We supply hand tools to network and electronics fitters. They press the caps of data plugs and modules onto the wires, and ordinary pliers tilt the cap. We need parallel jaw pliers for this job.

1. Volume: 5,000 a year. Factory cost: 20 euros at most, with tooling spread over three years.
2. Connectors: 12 to 20 mm high with the cap seated, 10 to 20 mm long. A started cap adds up to 4 mm, so the tool must work from 24 mm down to 12 mm.
3. Access: neighbouring connectors leave 2.5 mm free above and below, over the front 20 mm of the noses. The noses may be 12 mm wide at most.
4. Squareness: unloaded, the gap may vary by 0.2 mm at most along the noses, anywhere in that range.
5. Force: a 200 N squeeze, 85 mm behind the pivot, must press any of these connectors with at least 600 N.
6. Abuse: a 400 N squeeze at the same place must leave no lasting bend, wherever the connector lies on the noses.
7. One-handed use: the tool opens by itself and takes 15 N at most to close empty.
8. Size: 225 mm long at most when closed, and 400 g at most. Across the handles, where palm and fingers lie: 60 mm at most closed, 170 mm at most open.
9. Bare hands must not slide forward onto moving parts, and the grip must be soft where it presses.
10. Duty: 100 presses a working day for two years, indoors, with sweaty hands and an occasional drop of oil. Dead lines only, so no insulation rating.
11. We are a general hand-tool maker. We and our regular suppliers forge, cast, stamp, cut plate, machine, weld, mould, wind wire, heat-treat and plate, and we buy standard hardware.

**Design reasoning**

**What a squeeze does to the connector**

The tool must travel from a 24 mm gap to 12 mm and stay square. The usual load is 200 N at the hand. The abuse load is 400 N, and it peaks when the cap bottoms on a connector. The noses are the hard part: they have 2.5 mm of room and must carry the whole press force.

**Keeping the noses parallel**

A single pivot is the cheapest layout. With the connector 45 mm ahead of it, closing from 20 to 12 mm turns the jaws by 8/45 rad. Over a 20 mm connector that is 3.6 mm of taper, against 0.2 allowed.

So I use two crossed levers and two separate jaws. Each jaw hangs on a pin in one lever, and a slot in its tail runs on a pin of the other. On each lever both pins lie on one line through the pivot, at the same radius, so both supports of a jaw move inward equally. A shorter rear arm would save length, but with 18 mm behind and 22.5 in front, the front support moves 6 mm over the working range and the rear one 4.8. The jaws would tilt.

**A pin radius of 22.5 mm**

The nose face lies 2.4 mm inside its pin. With the pin line at 44° when open, the gap is 2 × (22.5 sin 44° − 2.4) = 26.5 mm.

- At 18 mm radius, a jaw's supports are only 21.6 mm apart at a 24 mm gap. If play lets one support sit 0.06 mm off, the gap then varies by 2 × 0.06 × 38.7/21.6 = 0.21 mm along the noses. At 22.5 mm it is 0.13.
- At 28 mm radius, 200 N gives about 640 N on a 12 mm connector before friction, and some 550 after it.
- At 22.5 mm, the same squeeze gives 200 × 85/20.9 = 814 N.

The handles are set 14° off the pin line. Without that offset they would stand about 90 mm apart at mid-grip when closed and 200 mm at their ends when open. With it they are 52 and 151 mm.

**Slim noses that cannot take everything**

The jaws are 42CrMo4, 12 mm wide at the noses and 10 between the cheeks, hardened to about 52 HRC. Each nose is 2.4 mm thick over its front 20 mm, which leaves 0.1 mm of the access space free. From there a 6 mm radius leads into the body.

On a 20 mm high connector, 400 N at the hand gives 400 × 85/18.8 = 1,800 N. Held against the step at the back of the nose, the connector loads mostly the thick body. Right at the front, a 20 mm long connector bends the nose root to 1,800 × 10/11.5 = 1,565 MPa, and yield is about 1,600, too close to count on. A 10 mm long one bends it to 1,800 × 15/11.5 = 2,350 MPa, which doesn't hold. The usual 900 N on the same short connector gives 1,175 MPa, which holds once; fatigue over some 50,000 presses has to be worked out. Noses 10 mm wide, tapering from 2.5 mm at the root to 1.7 at the tip, would see 900 × 15/10.4 = 1,300 there, but 1,800 × 10/10.4 = 1,730 under the 20 mm long one, which bends them.

**Stops in the jaws**

Closing ends when the jaw bodies meet, at a gap of 10.2 mm. Opening ends when the guide pins reach the ends of their slots. No extra piece is needed. A higher stop would protect taller connectors from crushing, but the tool could then no longer seat a 12 mm one.

**Levers from flat strip**

Forged levers would need slots milled for the jaws. Filling the 6 mm space between the tangs with steel also adds about 85 g and passes the 400 g limit. I make each lever from two 2 mm C45 cheeks, hardened and blackened. The two cheeks of a lever share a blanking die and a joggle tool, which suits 5,000 a year and the cost aim.

The outer cheeks step out by 2.15 mm at the pivot to pass over the inner ones with 0.15 mm to spare. All cheeks step inward behind the guide pin, so that narrow tangs enter the grips. Inside bend radii are 3 mm, 1.5 times the thickness.

At the 400 N squeeze, with a 10 mm long connector at the front of the noses, the neck of an inner cheek, about 12 mm deep, sees roughly 26,000 Nmm/48 mm³ = 540 MPa. The outer cheeks are worse, because their joggles also bend sideways. I estimate 860 MPa there with the connector against the step, and up to 43% more, or 1,230 MPa, with it at the front. Yield is about 1,400; this must be tested.

**Pivot and pins**

With the connector against the step, the jaw pin carries 1,800 × (1 + 17.8/37.6) = 2,650 N and the pivot about 3,900 N. With a 20 mm long connector at the front of the noses, these rise to about 3,550 and 5,700 N; under a 10 mm one there, to about 3,800 and 6,200 N, as the noses bend for good but may not fold. The jaw pins are 6 mm and the guide pins 4 mm nominal, of hardened C45, turned and ground. The pivot is a 7 mm nominal shouldered rivet, cold-headed from C10C. Its tail clamps only the lower outer cheek, so setting it cannot lock the joint. Bearing pressure from the inner cheeks is at worst 6,200/(4 × 6.88) = 225 MPa, greased.

**Opening by itself**

An extension spring runs inside each handle, from the jaw's tail to a spacer between the tangs. With 0.9 mm wire and 46 coils it gives about 1.8 N/mm. It is 53 mm long inside its hooks when free, and is stretched by about 6 mm open and 16 shut: roughly 11 and 30 N. It stretches 10 mm while mid-grip moves 36, so closing takes about 20 × 10/36 = 6 N on average. The 5.2 mm coil fits the 6 mm between the tangs.

The spacers sit 7.8 mm outward of the handle's line through the pivot. At 5.5 mm the springs would push the guide pins to the other flank of their slots below a 13 mm gap, and the gap would then vary by about 0.3 mm along the noses. At 7.8 mm each spring still pulls 0.58 mm inside the jaw pin when the gap is 12 mm. That turns the jaw with 27.5 × 0.58 = 16 Nmm, against about 6 from its own weight, so the guide pins stay on the same flank. The coil clears the grip by over 0.3 mm.

**One jaw shape, used twice**

Both jaws are the same part, turned over. At 10,000 a year I laser-cut them from 12 mm bright flat and avoid a forging die. Behind the noses the sides are milled down to 10 mm, to go between the cheeks. The hole is reamed and the slot milled, and the tail is tapered to pass between the tangs. Nose and stop are ground in one setting after hardening, so the two faces stay true to each other. The backs of the noses are then ground to the 2.4 mm, as a laser cut through 12 mm steel can be off by more than the 0.1 mm left in the access space.

**Handles**

The grips are moulded PP with a 1.6 mm TPE pad as a second shot. A guard at the front rises over 10 mm above the shaft, so the hand cannot slide forward. The pocket is 0.1 mm tight across the tangs' edges and, through four crush ribs, on their faces. Small barbs on the cheeks click into a window as a safety catch.

**Bought parts**

Eight E-clips to DIN 6799: four of size 4 for the jaw pins and four of size 3.2 for the guide pins. The size 3.2 clip is meant for shafts from 4 mm, and the guide pins are 3.94, so its hold is to be tested.

**Order of assembly**

1. Rivet the inner cheeks together on their spacer.
2. Lay the lower outer cheek down with its spacer, then the inner pair, then the upper outer cheek. Put in the pivot rivet and set rivet and spacer.
3. Fit the guide pins and their clips.
4. Hook a spring to each jaw on the bench, as there is no room to do it between the cheeks. Slide the jaws in from the front. The slots are open at the rear, so they run onto the guide pins.
5. Fit the jaw pins and clips, then stretch the springs onto the spacers.
6. Drive on the grips with their pads, and grease the joints.

**Check against the brief**

1. Cost: not costed. Shared cheek tools, one jaw shape, headed rivets and standard clips serve it, but quotes must show the 20 euros, with tooling spread over 15,000 tools.
2. Range: met, 26.5 to 10.2 mm against 24 to 12.
3. Access: met at rest, 2.4 of 2.5 mm thick over the front 20 mm, 12 of 12 mm wide. Under 630 N on a 10 mm long connector halfway along the slim noses, each tip bends outward from it by about 630 × 10²/(2 × 206,000 × 13.8) × 10 = 0.11 mm, more than the 0.1 left, so the backs must taper toward the tips.
4. Squareness: to be measured. I estimate under 0.15 mm from open down to a 12 mm gap, where the supports are 41.7 mm apart and 0.06 mm of play gives 2 × 0.06 × 38.7/41.7 = 0.11 mm. Below about 11.5 mm the springs push the guide pins to the other flank of their slots, and it rises to about 0.3, but no connector is that low. Less play would need holes ground after hardening.
5. Force: to be tested. It is 814 N at the worst height before losses, but springs and friction leave an estimated 630 with a short connector at the tips.
6. Abuse: missed at the front of the noses. Against the step it should hold, but the outer cheeks are to be tested. The tips alone yield from about 920 N, so for now they can only start a cap. Nothing limits the force. Before release, one handle needs a joint that breaks over between 200 and 230 N at mid-grip, as in a torque wrench, and then folds freely until the grips meet. Even a cap that jams at a 24 mm gap then puts only 230 × 85/17.3 = 1,130 N on the noses, or 1,130 × 15/11.5 = 1,474 MPa under a 10 mm long connector at the front, only 8% below yield. The tips alone would see 1,130 × 20/11.5 = 1,965 MPa and still bend, so the jaws also need a stronger steel, such as maraging 350, which yields at about 2,300 MPa; the quotes must include its price. Where the joint fits, clear of the fingers and the opening spring, and what it weighs and costs have to be worked out. The model doesn't have this joint yet: its handles are rigid.
7. Opening: an estimated 4 to 8 N to close, of 15 allowed. The return is to be tested.
8. Size: met as drawn, at 203 of 225 mm, 339 of 400 g, and 52 of 60 and 151 of 170 mm across the handles. The break-over joint may add 61 g at most.
9. Guard and pads: met, with guards over 10 mm high and 1.6 mm of TPE along the handles' backs.
10. Duty: to be tested, above all the noses, the spring hooks and the soft rivet. Blackened steel relies on the oil; if sweat rusts it, it needs nickel plating.

Two more points stay open. The 10.2 mm stop does not keep a connector from being over-pressed, so the buyer must tell us what force each type stands. On a 20 mm connector the handles still stand about 91 mm apart at mid-grip, which is wide for a strong squeeze. If fitters can't reach 200 N there, the handles need a larger offset and slimmer grips.

design.py (build123d, millimetres) builds the pieces and their assembly, and ends with product, the parts list, where each made piece names the folder of its shop programs. Its other words: bodies: what moves as one, the first standing still; joins: how the copies of a body hold; joints: a tree, each at 0 in the pose drawn; stops: copies that meet at the end of a range; loops: pins that close a linkage; springs: their two ends; order: each copy with the way it comes from, and how far; show: about six seconds of the product at work; stands: false if it is held, hung or bolted down; set: formed after fitting; along: threaded on before the wire is fixed; yearly: how many are made in a year; spec: the ratings, loads, sizes and flows of such a product.

FILE: design.py
from functools import cache
from math import asin, cos, degrees, radians, sin, tan

from build123d import *


# Linkage: on each lever the jaw pin, the pivot and the guide pin lie on one line, so the jaws stay parallel
PIN_RADIUS = 22.5
OPEN_ANGLE = 44  # from that line to the tool's centre line
PIN_ANGLE = 14  # from that line to the handle
JAW_PIN_D, GUIDE_PIN_D = 6, 4
PIVOT_D = 7
PIN_PLAY, RIVET_PLAY = 0.06, 0.12  # greased, in holes that are reamed before hardening
SIDE_PLAY, HEAD_PLAY, CLIP_PLAY = 0.15, 0.2, 0.05  # along the pins
TANG_TIGHT, TIP_ROOM = 0.1, 0.5  # a grip is this much too small for its tangs, both ways across, and clears their tips

# Jaw, about its hole: x rearward, y outward. The gap between the noses closes from 26.5 to 10.2
JAW_T, JAW_BACK, JAW_STOP = 10, 7.2, -7.5
NOSE_X, NOSE_FACE = -46.5, -2.4
NOSE_T, NOSE_W, NOSE_END = 2.4, 12, -7  # the jaw is as wide as its nose up to here, just ahead of the cheeks
STEP_X, STEP_R = -7.8, 0.5
SHOULDER_X, SHOULDER_RUN, SHOULDER_R = -16.5, 7.6, 6  # the radius starts 20 behind the tip
TAIL_X, TAIL_R, TAIL_T, TAIL_ANGLE = 45.5, 1.5, 3.5, 17
RELIEF_R = 4  # clears the rivet
HOOK_D = 2  # the spring's eye, in a lug where the taper is thin enough for its hook

# Cheeks, about the pivot: x along the handle, y outward. Corners are x, y, radius
# The lower cheeks mirror the upper ones
SHEET, EAR_R, CHEEK_L = 2, 6.2, 150
JOGGLE, JOGGLE_ANGLE, BEND_R = SHEET + SIDE_PLAY, 30, 3
BEND_SKEW = 25  # the bend lines stand square to this direction
EAR_AT, NECK_AT, TANG_AT = -14.7, 14.6, 33.5  # middles of the joggles, along that direction
NECK_ANGLE = 20  # the neck carries the whole squeeze, so its joggle is gentler
CHEEK_IN = [(0, -10.3, 20), (3.2, -9.5, 1), (3.7, -6.8, 1), (9, -5.6, 1)]
CHEEK_OUT = [(28, 21.5, 3), (13.3, 15.9, 1), (10.5, 12, 5), (5.5, 10, 3), (2.2, 11.7, 1), (-5, 9.1, 15)]
OUTER_NECK, OUTER_WAIST = (14.5, -0.4, 16), (-14.4, 0.5, 13)
INNER_NECK, INNER_WAIST = (10.2, 0.1, 4), (-13.5, -0.6, 5)
TANG_END = 131
TANG_IN = [(30, -0.25, 0), (TANG_END, 0.7, 1.5)]
TANG_BACK = [(TANG_END, 4.6, 1.5), (90, 12, 10), (46, 15.5, 10)]
BARB_L, BARB_H, BARB_ROOM = 8, 0.6, 0.15  # a safety catch, which clicks into the grip's window
SPACER_AT, SPACER_HOLE, SINK_D = (94, 7.8), 2.5, 4  # countersunk, so that the grip slides over the set heads

# Pins, rivet and springs
PIN_L, PIN_CHAMFER = 18.4, 0.3
JAW_CLIP, GUIDE_CLIP = (4, 9, 0.7), (3.2, 7, 0.6)  # DIN 6799: groove, outside, thickness
HEAD_D, HEAD_H, HEAD_RIM = 9.5, 1.6, 0.6
TAIL_D, TAIL_PLAY, SET_D, SET_H = 6, 0.06, 8.5, 1.4  # the rivet's tail and its set head
LEAD_W, LEAD_H = 0.15, 0.4  # a lead-in at the rivet's shoulder
SPACER_D, SPACER_END, NECK_D, NECK_W = 3.5, 2.4, 2.9, 1.2
SPRING_D, SPRING_WIRE, SPRING_COILS = 5.2, 0.9, 46.25
HOOK_GAP = 3.5  # long half-round hooks, crossed, open this far from tip to coil to pass the spacer and the jaw's lug

# Grips, in the cheeks' frame. Rows are x, y of the back, half thickness
GRIP_IN, GRIP_EDGE, GRIP_ROUND, GRIP_DRAFT = -3.5, 1.8, 1.5, 1
GUARD_R, BACK_R, BUTT_R, GUARD_BLEND = 3, 7, 5.5, 12  # the back's corners
SHAFT = [(62, 19.8, 9.4), (75, 18.9, 9.4), (90, 17.7, 9.4), (105, 15.8, 9.3), (118, 13.5, 9.1), (126, 12, 8.8), (131, 10.9, 8.3), (134, 9.7, 7.5), (136, 7.8, 6.4)]
INNER_ROWS = [(22, 29, 9.3), (29, 30.2, 9.5), (35, 31.8, 9.6), (39, 32.4, 9.7), (41.8, 29.8, 9.7), (44.2, 26.3, 9.6), (48, 23, 9.5), (54, 20.7, 9.4), *SHAFT]
OUTER_ROWS = [(24, 30.5, 10), (27, 31.5, 10.2), (29.5, 30.5, 10.4), (32, 27.3, 10.5), (35, 24.6, 10.6), (39, 22.6, 10.6), (44, 21.3, 10.2), (52, 20.5, 9.6), *SHAFT]
INNER_FRONT = [(39.5, -6), (40.5, 3), (39, 10.5), (35, 14), (30.5, 15.4), (26.7, 16.3), (25, 18.8), (26.5, 22.3), (30, 26.5), (38.5, 36)]
OUTER_FRONT = [(39, -6), (31.5, -1), (27.5, 5), (25.7, 15), (25.5, 25), (26.3, 36)]
# Window and panel are alike on both grips
MOUTH_X, MOUTH_W, LIP_X, LIP_R, SLOT_END, SLOT_W = 15, 11.8, 42, 2, 66, 4.8
WINDOW_X, WINDOW_L, WINDOW_W, WINDOW_DEPTH = 47, 10, 10.6, 0.5
PANEL_X, PANEL_END, PANEL_W, PANEL_H, PANEL_R = 65, 121, 11, 0.6, 2.5

# Pockets for the tangs. Rows are x, y of the outer wall, half height
INNER_POCKET = [(MOUTH_X, 30, 7.5), (27.5, 29.5, 7.35), (37.5, 28.5, 6.1), (48, 18.5, 5.78)]
OUTER_POCKET = [(MOUTH_X, 29, 7.6), (27, 27.5, 7.45), (36, 20, 7.35), (46, 15.8, 5.78)]
SEAT = [(58, 5.67), (TANG_BACK[1][0], 5.38), (TANG_END + TIP_ROOM, 5)]  # x and half height, where the pocket wedges on the tangs' edges
RIB_X, RIB_LEAD, RIB_R, RIB_Y = 46, 6, 1, (2.6, 10.3)  # crush ribs on the pocket's drafted sides, clear of the spacer's heads

PAD_T = 1.6
PAD_TAIL = [(78, 17), (95, 15.1), (112, 12.6), (121, 10.3), (127, 6), (132, 3), (138, 2.5)]
INNER_PAD = [(43, 32), (44.5, 22), (47.5, 15.5), (52.5, 11.5), (57.5, 14), (62, 17), (68, 17.8), *PAD_TAIL]
OUTER_PAD = [(41, 32), (41, 21), (43, 12), (49, 7.5), (54, 11), (59, 16.5), (67, 17.8), *PAD_TAIL]


def polar(r, angle):
    return r * cos(radians(angle)), r * sin(radians(angle))


PIN_X, PIN_Y = polar(PIN_RADIUS, OPEN_ANGLE)
SHUT_ANGLE = degrees(asin(-JAW_STOP / PIN_RADIUS))  # the jaws' bodies meet
SQUEEZE = 2 * (OPEN_ANGLE - SHUT_ANGLE)
RELIEF_X = polar(PIN_RADIUS, SHUT_ANGLE)[0]
SLOT_X = 2 * PIN_X + PIN_PLAY / 2  # the slot's end is the opening stop
ROOT_X = SHOULDER_X - SHOULDER_RUN
JAW_CORNERS = [(NOSE_X, NOSE_FACE, 0), (NOSE_X, NOSE_FACE + NOSE_T, 0), (ROOT_X, NOSE_FACE + NOSE_T, SHOULDER_R),
               (SHOULDER_X, JAW_BACK, 0), (TAIL_X, JAW_BACK, 0), (TAIL_X, JAW_STOP, TAIL_R), (STEP_X, JAW_STOP, 0), (STEP_X, NOSE_FACE, STEP_R)]
LUG_R = (JAW_BACK - GUIDE_PIN_D / 2) / 2
HOOK_AT, LUG_X, LUG_T = (TAIL_X, JAW_BACK - LUG_R), TAIL_X + LUG_R, TAIL_T - 2 * LUG_R * tan(radians(TAIL_ANGLE))
JAW_HOLE, GUIDE_HOLE = polar(-PIN_RADIUS, PIN_ANGLE), polar(PIN_RADIUS, PIN_ANGLE)
CHEEK_Z = JAW_T / 2 + SIDE_PLAY  # a cheek's inner face, at the pins
TANG_Z, HUMP_Z = CHEEK_Z - JOGGLE, CHEEK_Z + JOGGLE
CLIP_Z = CHEEK_Z + SHEET + CLIP_PLAY
MID = HUMP_Z + SHEET + SET_H
ON_BASE = (Align.CENTER, Align.CENTER, Align.MIN)

# Places. The outer lever and the near jaw lie as the inner lever and the far jaw do, turned over
TURN_OVER = Pos(0, 0, 2 * MID) * Rot(180, 0, 0)
INNER, FAR_JAW = Pos(0, 0, MID) * Rot(0, 0, OPEN_ANGLE - PIN_ANGLE), Pos(-PIN_X, PIN_Y, MID)
OUTER, NEAR_JAW = TURN_OVER * INNER, TURN_OVER * FAR_JAW
HOOK, ANCHOR = (FAR_JAW * Pos(*HOOK_AT)).position, (INNER * Pos(*SPACER_AT)).position
PULL = (ANCHOR - HOOK).normalized()
SPRING_L = (ANCHOR - HOOK).length + (NECK_D + SPRING_WIRE) / 2
SPRING_END = HOOK + PULL * SPRING_L
SPRING_FREE = round((SPRING_COILS + 1) * SPRING_WIRE + 2 * (SPRING_D / 2 - SPRING_WIRE + HOOK_GAP))  # 53, inside the hooks


def round_corners(sketch, corners):
    for x, y, r in corners:
        if r:
            fillet(sketch.vertices().sort_by_distance((x, y, 0))[0], r)


def edge_y(corners, x):
    (x0, y0, _), (x1, y1, _) = corners
    return y0 + (y1 - y0) * (x - x0) / (x1 - x0)


def tang_in(x):
    return edge_y(TANG_IN, x)


def tang_back(x):
    return edge_y(TANG_BACK[:2] if x > TANG_BACK[1][0] else TANG_BACK[1:], x)


def cheek_outline(outer):
    """The outline that a lever's two cheeks share."""
    (ear_x, ear_y), x = JAW_HOLE, WINDOW_X + BARB_ROOM
    neck, waist = (OUTER_NECK, OUTER_WAIST) if outer else (INNER_NECK, INNER_WAIST)
    barb = [(x, tang_in(x), 0), (x, tang_in(x) - BARB_H, 0), (x + BARB_L / 2, tang_in(x) - BARB_H, 0), (x + BARB_L, tang_in(x + BARB_L), 0)]
    corners = [(ear_x, ear_y - EAR_R, 0), *CHEEK_IN, neck, TANG_IN[0], *barb, TANG_IN[1], *TANG_BACK, *CHEEK_OUT, waist, (ear_x, ear_y + EAR_R, 0)]
    with BuildSketch() as outline:
        with BuildLine():
            Polyline(*[c[:2] for c in corners])
            ThreePointArc(corners[-1][:2], (ear_x - EAR_R, ear_y), corners[0][:2])
        make_face()
        round_corners(outline, corners)
    return outline.sketch


def joggles(outer):
    """Place, rise and angle of each joggle, from the ear to the tang. Only the outer cheeks have a hump at the pivot."""
    return [(EAR_AT, JOGGLE, JOGGLE_ANGLE), (NECK_AT, -JOGGLE, NECK_ANGLE)] * outer + [(TANG_AT, -JOGGLE, JOGGLE_ANGLE)]


def joggled(outer, side):
    """A whole sheet, as the joggles fold it."""
    z = CHEEK_Z + SHEET / 2
    path = [(-CHEEK_L, side * z)]
    for at, rise, angle in joggles(outer):
        run = JOGGLE / tan(radians(angle))
        path += [(at - run / 2, side * z), (at + run / 2, side * (z + rise))]
        z += rise
    with BuildPart() as sheet:
        with BuildSketch(Plane.XZ.rotated((0, 0, BEND_SKEW))):
            with BuildLine():
                FilletPolyline(*path, (CHEEK_L, side * z), radius=BEND_R + SHEET / 2)
                offset(amount=SHEET / 2)
            make_face()
        extrude(amount=CHEEK_L, both=True)
    return sheet.part


def cheek(outer, side, pivot_d=PIVOT_D):
    outline = cheek_outline(outer)
    with BuildPart() as part:
        add(joggled(outer, side))
        extrude(outline, JAW_T, both=True, mode=Mode.INTERSECT)
        for at, d in (((0, 0), pivot_d), (JAW_HOLE, JAW_PIN_D), (GUIDE_HOLE, GUIDE_PIN_D)):
            with Locations(at):
                Hole(d / 2, 2 * MID)
        with Locations(Plane((*SPACER_AT, side * (TANG_Z + SHEET)), z_dir=(0, 0, side))):
            CounterSinkHole(SPACER_HOLE / 2, SINK_D / 2, 2 * SHEET, 90)
    return part.part


def make_inner_cheek_upper():
    return cheek(False, 1)


def make_inner_cheek_lower():
    return cheek(False, -1)


def make_outer_cheek_upper():
    return cheek(True, -1)


def make_outer_cheek_lower():
    return cheek(True, 1, TAIL_D)


def make_jaw():
    taper = (JAW_T - LUG_T) / 2 / tan(radians(TAIL_ANGLE))
    with BuildPart() as jaw:
        with BuildSketch() as outline:
            Polygon(*[c[:2] for c in JAW_CORNERS[::-1]], align=None)
            round_corners(outline, JAW_CORNERS)
            with Locations(HOOK_AT):
                Circle(LUG_R)
            with Locations((TAIL_X, 0)):  # the guide slot points at the hole
                SlotCenterToCenter(2 * (TAIL_X - SLOT_X), GUIDE_PIN_D, mode=Mode.SUBTRACT)
            for at, r in (((0, 0), JAW_PIN_D / 2), ((RELIEF_X, JAW_STOP), RELIEF_R), (HOOK_AT, HOOK_D / 2)):
                with Locations(at):
                    Circle(r, mode=Mode.SUBTRACT)
        extrude(amount=NOSE_W / 2, both=True)
        with BuildSketch(Plane.XZ):  # the body is narrower, to fit between the cheeks, and the tail thins to pass between the tangs
            Polygon((LUG_X, LUG_T / 2), (LUG_X, NOSE_W / 2), (NOSE_END, NOSE_W / 2), (NOSE_END, JAW_T / 2), (LUG_X - taper, JAW_T / 2), align=None)
            mirror(about=Plane.XZ)
        extrude(amount=JAW_T, both=True, mode=Mode.SUBTRACT)
    return jaw.part


def grooved_pin(d, clip):
    groove, _, thick = clip
    with BuildPart() as pin:
        Cylinder((d - PIN_PLAY) / 2, PIN_L)
        chamfer(pin.edges().filter_by(GeomType.CIRCLE), PIN_CHAMFER)
        with BuildSketch(Plane.XY.offset(CLIP_Z), Plane.YX.offset(CLIP_Z)):  # grooves to DIN 6799
            Circle(d)
            Circle(groove / 2, mode=Mode.SUBTRACT)
        extrude(amount=thick + CLIP_PLAY, mode=Mode.SUBTRACT)
    return pin.part


def make_jaw_pin():
    return grooved_pin(JAW_PIN_D, JAW_CLIP)


def make_guide_pin():
    return grooved_pin(GUIDE_PIN_D, GUIDE_CLIP)


def make_clip(groove, outside, thick):
    """An E-clip, open toward +x."""
    throat, mouth = 0.42 * groove, 0.6 * groove
    with BuildPart() as clip:
        with BuildSketch():
            Circle(outside / 2)
            Circle(groove / 2, mode=Mode.SUBTRACT)
            Polygon((0, -throat), (groove / 3, -throat), (outside / 2, -mouth), (outside / 2, mouth), (groove / 3, throat), (0, throat), align=None, mode=Mode.SUBTRACT)
        extrude(amount=thick)
    return clip.part


def make_rivet():
    """Shouldered, so that setting the tail clamps the lower outer cheek only."""
    top, low, shank, tail = HUMP_Z + SHEET + HEAD_PLAY, -HUMP_Z - SHEET, (PIVOT_D - RIVET_PLAY) / 2, (TAIL_D - TAIL_PLAY) / 2
    with BuildPart() as rivet:
        with BuildSketch(Plane.XZ):
            with BuildLine():
                Polyline((HEAD_D / 2, top + HEAD_RIM), (HEAD_D / 2, top), (shank, top), (shank, LEAD_H - HUMP_Z), (shank - LEAD_W, -HUMP_Z),
                         (tail, -HUMP_Z), (tail, low), (SET_D / 2, low), (SET_D / 2, low - SET_H), (0, low - SET_H), (0, top + HEAD_H))
                TangentArc((0, top + HEAD_H), (HEAD_D / 2, top + HEAD_RIM), tangent=(1, 0))
            make_face()
        revolve(axis=Axis.Z)
        fillet(rivet.faces().sort_by(Axis.Z)[0].edges(), SET_H - HEAD_RIM)
    return rivet.part


def make_spacer():
    """A shoulder rivet, set flush at both ends. It ties a lever's two tangs together and anchors the spring in its neck."""
    top, sink = TANG_Z + SHEET, (SINK_D - SPACER_END) / 2
    with BuildPart() as spacer:
        with BuildSketch(Plane.XZ):
            Polygon((0, 0), (NECK_D / 2, 0), (NECK_D / 2, NECK_W / 2), (SPACER_D / 2, NECK_W / 2), (SPACER_D / 2, TANG_Z), (SPACER_END / 2, TANG_Z),
                    (SPACER_END / 2, top - sink), (SINK_D / 2, top), (0, top), align=None)
            mirror(about=Plane.XZ)
        revolve(axis=Axis.Z)
    return spacer.part


def make_spring():
    """Extension spring, from hook to hook. It pulls a jaw's tail rearward, which opens the tool."""
    with BuildPart() as spring:
        with BuildSketch():
            Circle(SPRING_D / 2)
            Circle(SPRING_D / 2 - SPRING_WIRE, mode=Mode.SUBTRACT)
        extrude(amount=SPRING_L)
    return spring.part


def sleeve(outer, under=0, sections=40):
    """A grip's outer body, or what lies that far under its skin."""
    rows = [Vector(row) for row in (OUTER_ROWS if outer else INNER_ROWS)]
    guide, guard = Edge.make_spline(rows), max(rows, key=lambda row: row.Y).X
    with BuildPart() as body:
        for x, back, half in (guide @ (k / sections) for k in range(sections + 1)):
            at_guard = 1 / (1 + (max(x - guard, 0) / GUARD_BLEND) ** 3)
            at_butt = max(x - PANEL_END, 0) / (rows[-1].X - PANEL_END)
            r = BACK_R + (GUARD_R - BACK_R) * at_guard + (BUTT_R - BACK_R) * at_butt**2
            back, half, lean = back - under, half - under, (back - GRIP_IN) * tan(radians(GRIP_DRAFT))
            with BuildSketch(Plane.YZ.offset(x - under * at_butt)) as section:
                Polygon((GRIP_IN, -half), (back, lean - half), (back, half - lean), (GRIP_IN, half), align=None)
                fillet(section.vertices().group_by(Axis.X)[-1], r - under)
                fillet(section.vertices().group_by(Axis.X)[0], GRIP_EDGE)
        loft()
    return body.part


def curved_prism(edge, *closing):
    with BuildPart() as prism:
        with BuildSketch(Plane.XY.offset(-2 * MID)):
            with BuildLine():
                Spline(*edge)
                Polyline(edge[-1], *closing, edge[0])
            make_face()
        extrude(amount=4 * MID)
    return prism.part


@cache
def grip_skin(outer):
    """Grip and pad together, still solid, with front and butt rounded."""
    front = OUTER_FRONT if outer else INNER_FRONT
    with BuildPart() as skin:
        add(sleeve(outer))
        add(curved_prism(front, (0, front[-1][1]), (0, front[0][1])), mode=Mode.SUBTRACT)
        fillet(skin.faces().filter_by(GeomType.BSPLINE, reverse=True).edges(), GRIP_ROUND)
    return skin.part


@cache
def pad_room(outer):
    edge = OUTER_PAD if outer else INNER_PAD
    return curved_prism(edge, (edge[-1][0], edge[0][1])) - sleeve(outer, PAD_T)


def pocket(outer):
    """The tapered room for tangs and spring. It wedges on the tangs' edges, and four ribs press on their faces."""
    seat = [(x, tang_back(x) - TANG_TIGHT / 2, half) for x, half in SEAT]
    rib_z = TANG_Z + SHEET - TANG_TIGHT / 2 + RIB_R
    with BuildPart() as room:
        for x, y, half in (OUTER_POCKET if outer else INNER_POCKET) + seat:
            floor = tang_in(x) + TANG_TIGHT / 2
            with BuildSketch(Plane.YZ.offset(x)):
                Polygon((floor, -half), (y, -half), (y, half), (floor, half), align=None)
        loft(ruled=True)
        with Locations(*[Plane.YZ.offset(RIB_X) * Pos(y, z) for y in RIB_Y for z in (rib_z, -rib_z)]):
            Cone(0, RIB_R, RIB_LEAD, align=ON_BASE, mode=Mode.SUBTRACT)
            with Locations((0, 0, RIB_LEAD)):
                Cylinder(RIB_R, TANG_END, align=ON_BASE, mode=Mode.SUBTRACT)
    return room.part


def window():
    """The stepped opening in the inner face: a mouth for the jaw's tail, a slot, and a notch for the barbs."""
    with BuildPart() as room:
        with BuildSketch(Plane.XZ.offset(-WINDOW_DEPTH)) as steps:
            for x0, x1, w in ((MOUTH_X, LIP_X, MOUTH_W), (MOUTH_X, SLOT_END, SLOT_W), (WINDOW_X, WINDOW_X + WINDOW_L, WINDOW_W)):
                with Locations(((x0 + x1) / 2, 0)):
                    Rectangle(x1 - x0, w)
            round_corners(steps, [(LIP_X, side * SLOT_W / 2, LIP_R) for side in (1, -1)])
        extrude(amount=WINDOW_DEPTH - GRIP_IN + 2 * PANEL_H, taper=-GRIP_DRAFT)
    return room.part


def panel():
    """The raised panel on the inner face."""
    with BuildPart() as part:
        with BuildSketch(Plane.XZ.offset(-GRIP_IN - PANEL_H)):
            with Locations(((PANEL_X + PANEL_END) / 2, 0)):
                RectangleRounded(PANEL_END - PANEL_X, PANEL_W, PANEL_R)
        extrude(amount=2 * PANEL_H)
    return part.part


def grip(outer):
    with BuildPart() as part:
        add(grip_skin(outer))
        add(panel())
        for room in (pad_room(outer), pocket(outer), window()):
            add(room, mode=Mode.SUBTRACT)
    return part.part


def pad(outer):
    with BuildPart() as part:
        add(grip_skin(outer))
        add(pad_room(outer), mode=Mode.INTERSECT)
    return part.part


def make_inner_grip():
    return grip(False)


def make_outer_grip():
    return grip(True)

def make_inner_pad():
    return pad(False)


def make_outer_pad():
    return pad(True)

if __name__ == "__main__":
    jaw, jaw_pin, guide_pin, spacer, spring = make_jaw(), make_jaw_pin(), make_guide_pin(), make_spacer(), make_spring()
    jaw_clip, guide_clip = make_clip(*JAW_CLIP), make_clip(*GUIDE_CLIP)
    levers, ends = (INNER, OUTER), (Pos(0, 0, CLIP_Z), Rot(180, 0, 0) * Pos(0, 0, CLIP_Z))
    coil = Plane(HOOK, x_dir=(0, 0, 1), z_dir=PULL).location
    assembly = Compound(children=[
        INNER * make_inner_cheek_upper(),  # Inner cheek upper-1
        INNER * make_inner_cheek_lower(),  # Inner cheek lower-1
        OUTER * make_outer_cheek_upper(),  # Outer cheek upper-1
        OUTER * make_outer_cheek_lower(),  # Outer cheek lower-1
        NEAR_JAW * jaw,  # Jaw-1
        FAR_JAW * jaw,  # Jaw-2
        Pos(0, 0, MID) * make_rivet(),  # Rivet-1
        *[lever * Pos(*JAW_HOLE) * jaw_pin for lever in levers],  # Jaw pin
        *[lever * Pos(*GUIDE_HOLE) * guide_pin for lever in levers],  # Guide pin
        *[lever * Pos(*JAW_HOLE) * end * jaw_clip for lever in levers for end in ends],  # Jaw clip
        *[Pos(PIN_X, y, MID) * Rot(0, 0, 90) * end * guide_clip for y in (PIN_Y, -PIN_Y) for end in ends],  # Guide clip
        *[lever * Pos(*SPACER_AT) * spacer for lever in levers],  # Spacer
        coil * spring,  # Spring-1
        TURN_OVER * coil * spring,  # Spring-2
        INNER * make_inner_grip(),  # Inner grip-1
        OUTER * make_outer_grip(),  # Outer grip-1
        INNER * make_inner_pad(),  # Inner pad-1
        OUTER * make_outer_pad(),  # Outer pad-1
    ])


def near(point):
    return [point.X, -point.Y, point.Z]


def lever_copies(name, k):
    """What moves with the inner lever (k = 1) or the outer one (k = 2)."""
    return ([f"{name} {piece}-1" for piece in ("cheek upper", "cheek lower", "grip", "pad")]
            + [f"{piece}-{k}" for piece in ("Jaw pin", "Guide pin", "Spacer", "Spring")]
            + [f"{piece}-{i}" for piece in ("Jaw clip", "Guide clip") for i in (2 * k - 1, 2 * k)])


UP = [0, 0, 1]
HANDLE_X, HANDLE_Y = polar(1, OPEN_ANGLE - PIN_ANGLE)
CHEEKS = ["Inner cheek upper", "Inner cheek lower", "Outer cheek upper", "Outer cheek lower"]
HAND, HAND_AT, WORK = 400, 85, 20  # a hand's full force, at mid-grip, on a connector of this size
PRESS = round(HAND * HAND_AT / (PIN_RADIUS * cos(asin((WORK / 2 - NOSE_FACE) / PIN_RADIUS))), -2)  # 1800 N between the noses
BLACK, GREEN, BLUE = "blackened steel", "#b5d334 plastic", "#1673c9 plastic"

product = {
    "name": "Parallel-jaw pressing pliers",
    "yearly": 5000,
    "pieces": {
        **{name: {"folder": name.lower().replace(" ", "_"), "material": "steel C45", "finish": BLACK} for name in CHEEKS},
        "Jaw": {"folder": "jaw", "material": "alloy steel 42CrMo4", "finish": BLACK},
        "Rivet": {"folder": "rivet", "material": "cold-heading steel C10C", "finish": "zinc steel", "set": True},
        "Jaw pin": {"folder": "jaw_pin", "material": "steel C45", "finish": BLACK},
        "Guide pin": {"folder": "guide_pin", "material": "steel C45", "finish": BLACK},
        "Jaw clip": {"bought": "DIN6799 4", "finish": BLACK},
        "Guide clip": {"bought": "DIN6799 3.2", "finish": BLACK},
        "Spacer": {"folder": "spacer", "material": "cold-heading steel C10C", "finish": "zinc steel", "set": True},
        "Spring": {"folder": "spring", "material": "spring steel", "finish": BLACK},
        "Inner grip": {"folder": "inner_grip", "material": "PP", "finish": GREEN},
        "Outer grip": {"folder": "outer_grip", "material": "PP", "finish": GREEN},
        "Inner pad": {"folder": "inner_pad", "material": "TPE", "finish": BLUE},
        "Outer pad": {"folder": "outer_pad", "material": "TPE", "finish": BLUE},
    },
    "bodies": {  # pins and clips can turn in their lever, and each spring stretches from lever to jaw
        "near jaw": ["Jaw-1"],
        "inner lever": lever_copies("Inner", 1),
        "outer lever": lever_copies("Outer", 2) + ["Rivet-1"],
        "far jaw": ["Jaw-2"],
    },
    "joins": [
        ["Rivet-1", "Outer cheek lower-1", "stake"],
        *[[f"Spacer-{1 + k // 2}", f"{name}-1", "stake"] for k, name in enumerate(CHEEKS)],
        *[[f"{name.split()[0]} grip-1", f"{name}-1", how] for name in CHEEKS for how in ("press", "snap")],
        ["Inner pad-1", "Inner grip-1", "overmould"],
        ["Outer pad-1", "Outer grip-1", "overmould"],
    ],
    "joints": [
        {"name": "near pin", "type": "hinge", "on": "near jaw", "moves": "inner lever", "at": [-PIN_X, -PIN_Y, MID], "axis": UP},
        {"name": "squeeze", "type": "hinge", "on": "inner lever", "moves": "outer lever", "at": [0, 0, MID], "axis": UP, "range": [0, SQUEEZE]},
        {"name": "far pin", "type": "hinge", "on": "outer lever", "moves": "far jaw", "at": [-PIN_X, PIN_Y, MID], "axis": UP},
    ],
    "loops": [
        {"type": "slot", "between": ["near jaw", "outer lever"], "at": [PIN_X, -PIN_Y, MID], "axis": UP, "along": [1, 0, 0]},
        {"type": "slot", "between": ["far jaw", "inner lever"], "at": [PIN_X, PIN_Y, MID], "axis": UP, "along": [1, 0, 0]},
    ],
    "stops": [
        {"joint": "squeeze", "at": 0, "between": ["Jaw-2", "Guide pin-1"]},
        {"joint": "squeeze", "at": SQUEEZE, "between": ["Jaw-1", "Jaw-2"]},
    ],
    "springs": [
        {"copy": "Spring-1", "from": ["far jaw", list(HOOK)], "to": ["inner lever", list(SPRING_END)]},
        {"copy": "Spring-2", "from": ["near jaw", near(HOOK)], "to": ["outer lever", near(SPRING_END)]},
    ],
    "order": [
        # The levers are riveted up first
        {"put": ["Outer cheek lower-1"]},
        {"put": ["Spacer-2"], "from": UP, "travel": 10},
        {"group": "inner pair", "steps": [{"put": ["Inner cheek lower-1"]}, {"put": ["Spacer-1"], "from": UP, "travel": 10},
                                          {"put": ["Inner cheek upper-1"], "from": UP, "travel": 10}]},
        {"put": ["@inner pair"], "from": UP, "travel": 20},
        {"put": ["Outer cheek upper-1"], "from": UP, "travel": 20},
        {"put": ["Rivet-1"], "from": UP, "travel": 25},
        {"put": ["Guide pin-1", "Guide pin-2"], "from": UP, "travel": 25},
        {"put": ["Guide clip-1", "Guide clip-2", "Guide clip-3", "Guide clip-4"], "from": [0, -1, 0], "travel": 6},
        # Each spring is hooked into its jaw's eye on the bench, goes in ahead of the jaw, and is stretched onto its spacer once the jaw is pinned
        {"group": "far jaw and spring", "steps": [{"put": ["Jaw-2"]}, {"put": ["Spring-1"], "from": list(PULL), "travel": 12}]},
        {"put": ["@far jaw and spring"], "from": [-1, 0, 0], "travel": 110},
        {"group": "near jaw and spring", "steps": [{"put": ["Jaw-1"]}, {"put": ["Spring-2"], "from": near(PULL), "travel": 12}]},
        {"put": ["@near jaw and spring"], "from": [-1, 0, 0], "travel": 110},
        {"put": ["Jaw pin-1", "Jaw pin-2"], "from": UP, "travel": 25},
        {"put": ["Jaw clip-1", "Jaw clip-2"], "from": [-HANDLE_X, -HANDLE_Y, 0], "travel": 8},
        {"put": ["Jaw clip-3", "Jaw clip-4"], "from": [-HANDLE_X, HANDLE_Y, 0], "travel": 8},
        # The pads are moulded onto their grips, not pushed on
        {"group": "inner handle", "steps": [{"put": ["Inner grip-1"]}, {"put": ["Inner pad-1"], "from": [-HANDLE_Y, HANDLE_X, 0], "travel": 30}]},
        {"put": ["@inner handle"], "from": [HANDLE_X, HANDLE_Y, 0], "travel": 105},
        {"group": "outer handle", "steps": [{"put": ["Outer grip-1"]}, {"put": ["Outer pad-1"], "from": [-HANDLE_Y, -HANDLE_X, 0], "travel": 30}]},
        {"put": ["@outer handle"], "from": [HANDLE_X, -HANDLE_Y, 0], "travel": 105},
    ],
    "show": [{"move": {"squeeze": SQUEEZE}, "seconds": 1.8}, {"move": {"squeeze": 0}, "seconds": 1.2}] * 2,
    "stands": False,  # it is held in the hand
    "spec": {"grams": 339, "loads": [
        {"joint": "squeeze", "newtons": HAND},
        {"on": "Jaw-2", "newtons": PRESS, "way": [0, 1, 0], "at": [-PIN_X + STEP_X - WORK / 2, PIN_Y + NOSE_FACE, MID]},  # all of it on a connector that lies against the step
        {"on": "Jaw-2", "newtons": PRESS / 2, "way": [0, 1, 0], "at": [-PIN_X + (NOSE_X + ROOT_X) / 2, PIN_Y + NOSE_FACE, MID]},  # a usual squeeze, halfway along the slim nose
        {"on": "Jaw-1", "newtons": 300, "way": [0, -1, 0], "at": [-PIN_X + NOSE_X, -PIN_Y - NOSE_FACE, MID]},  # the tips only start a cap: 920 N bends them
    ]},
}
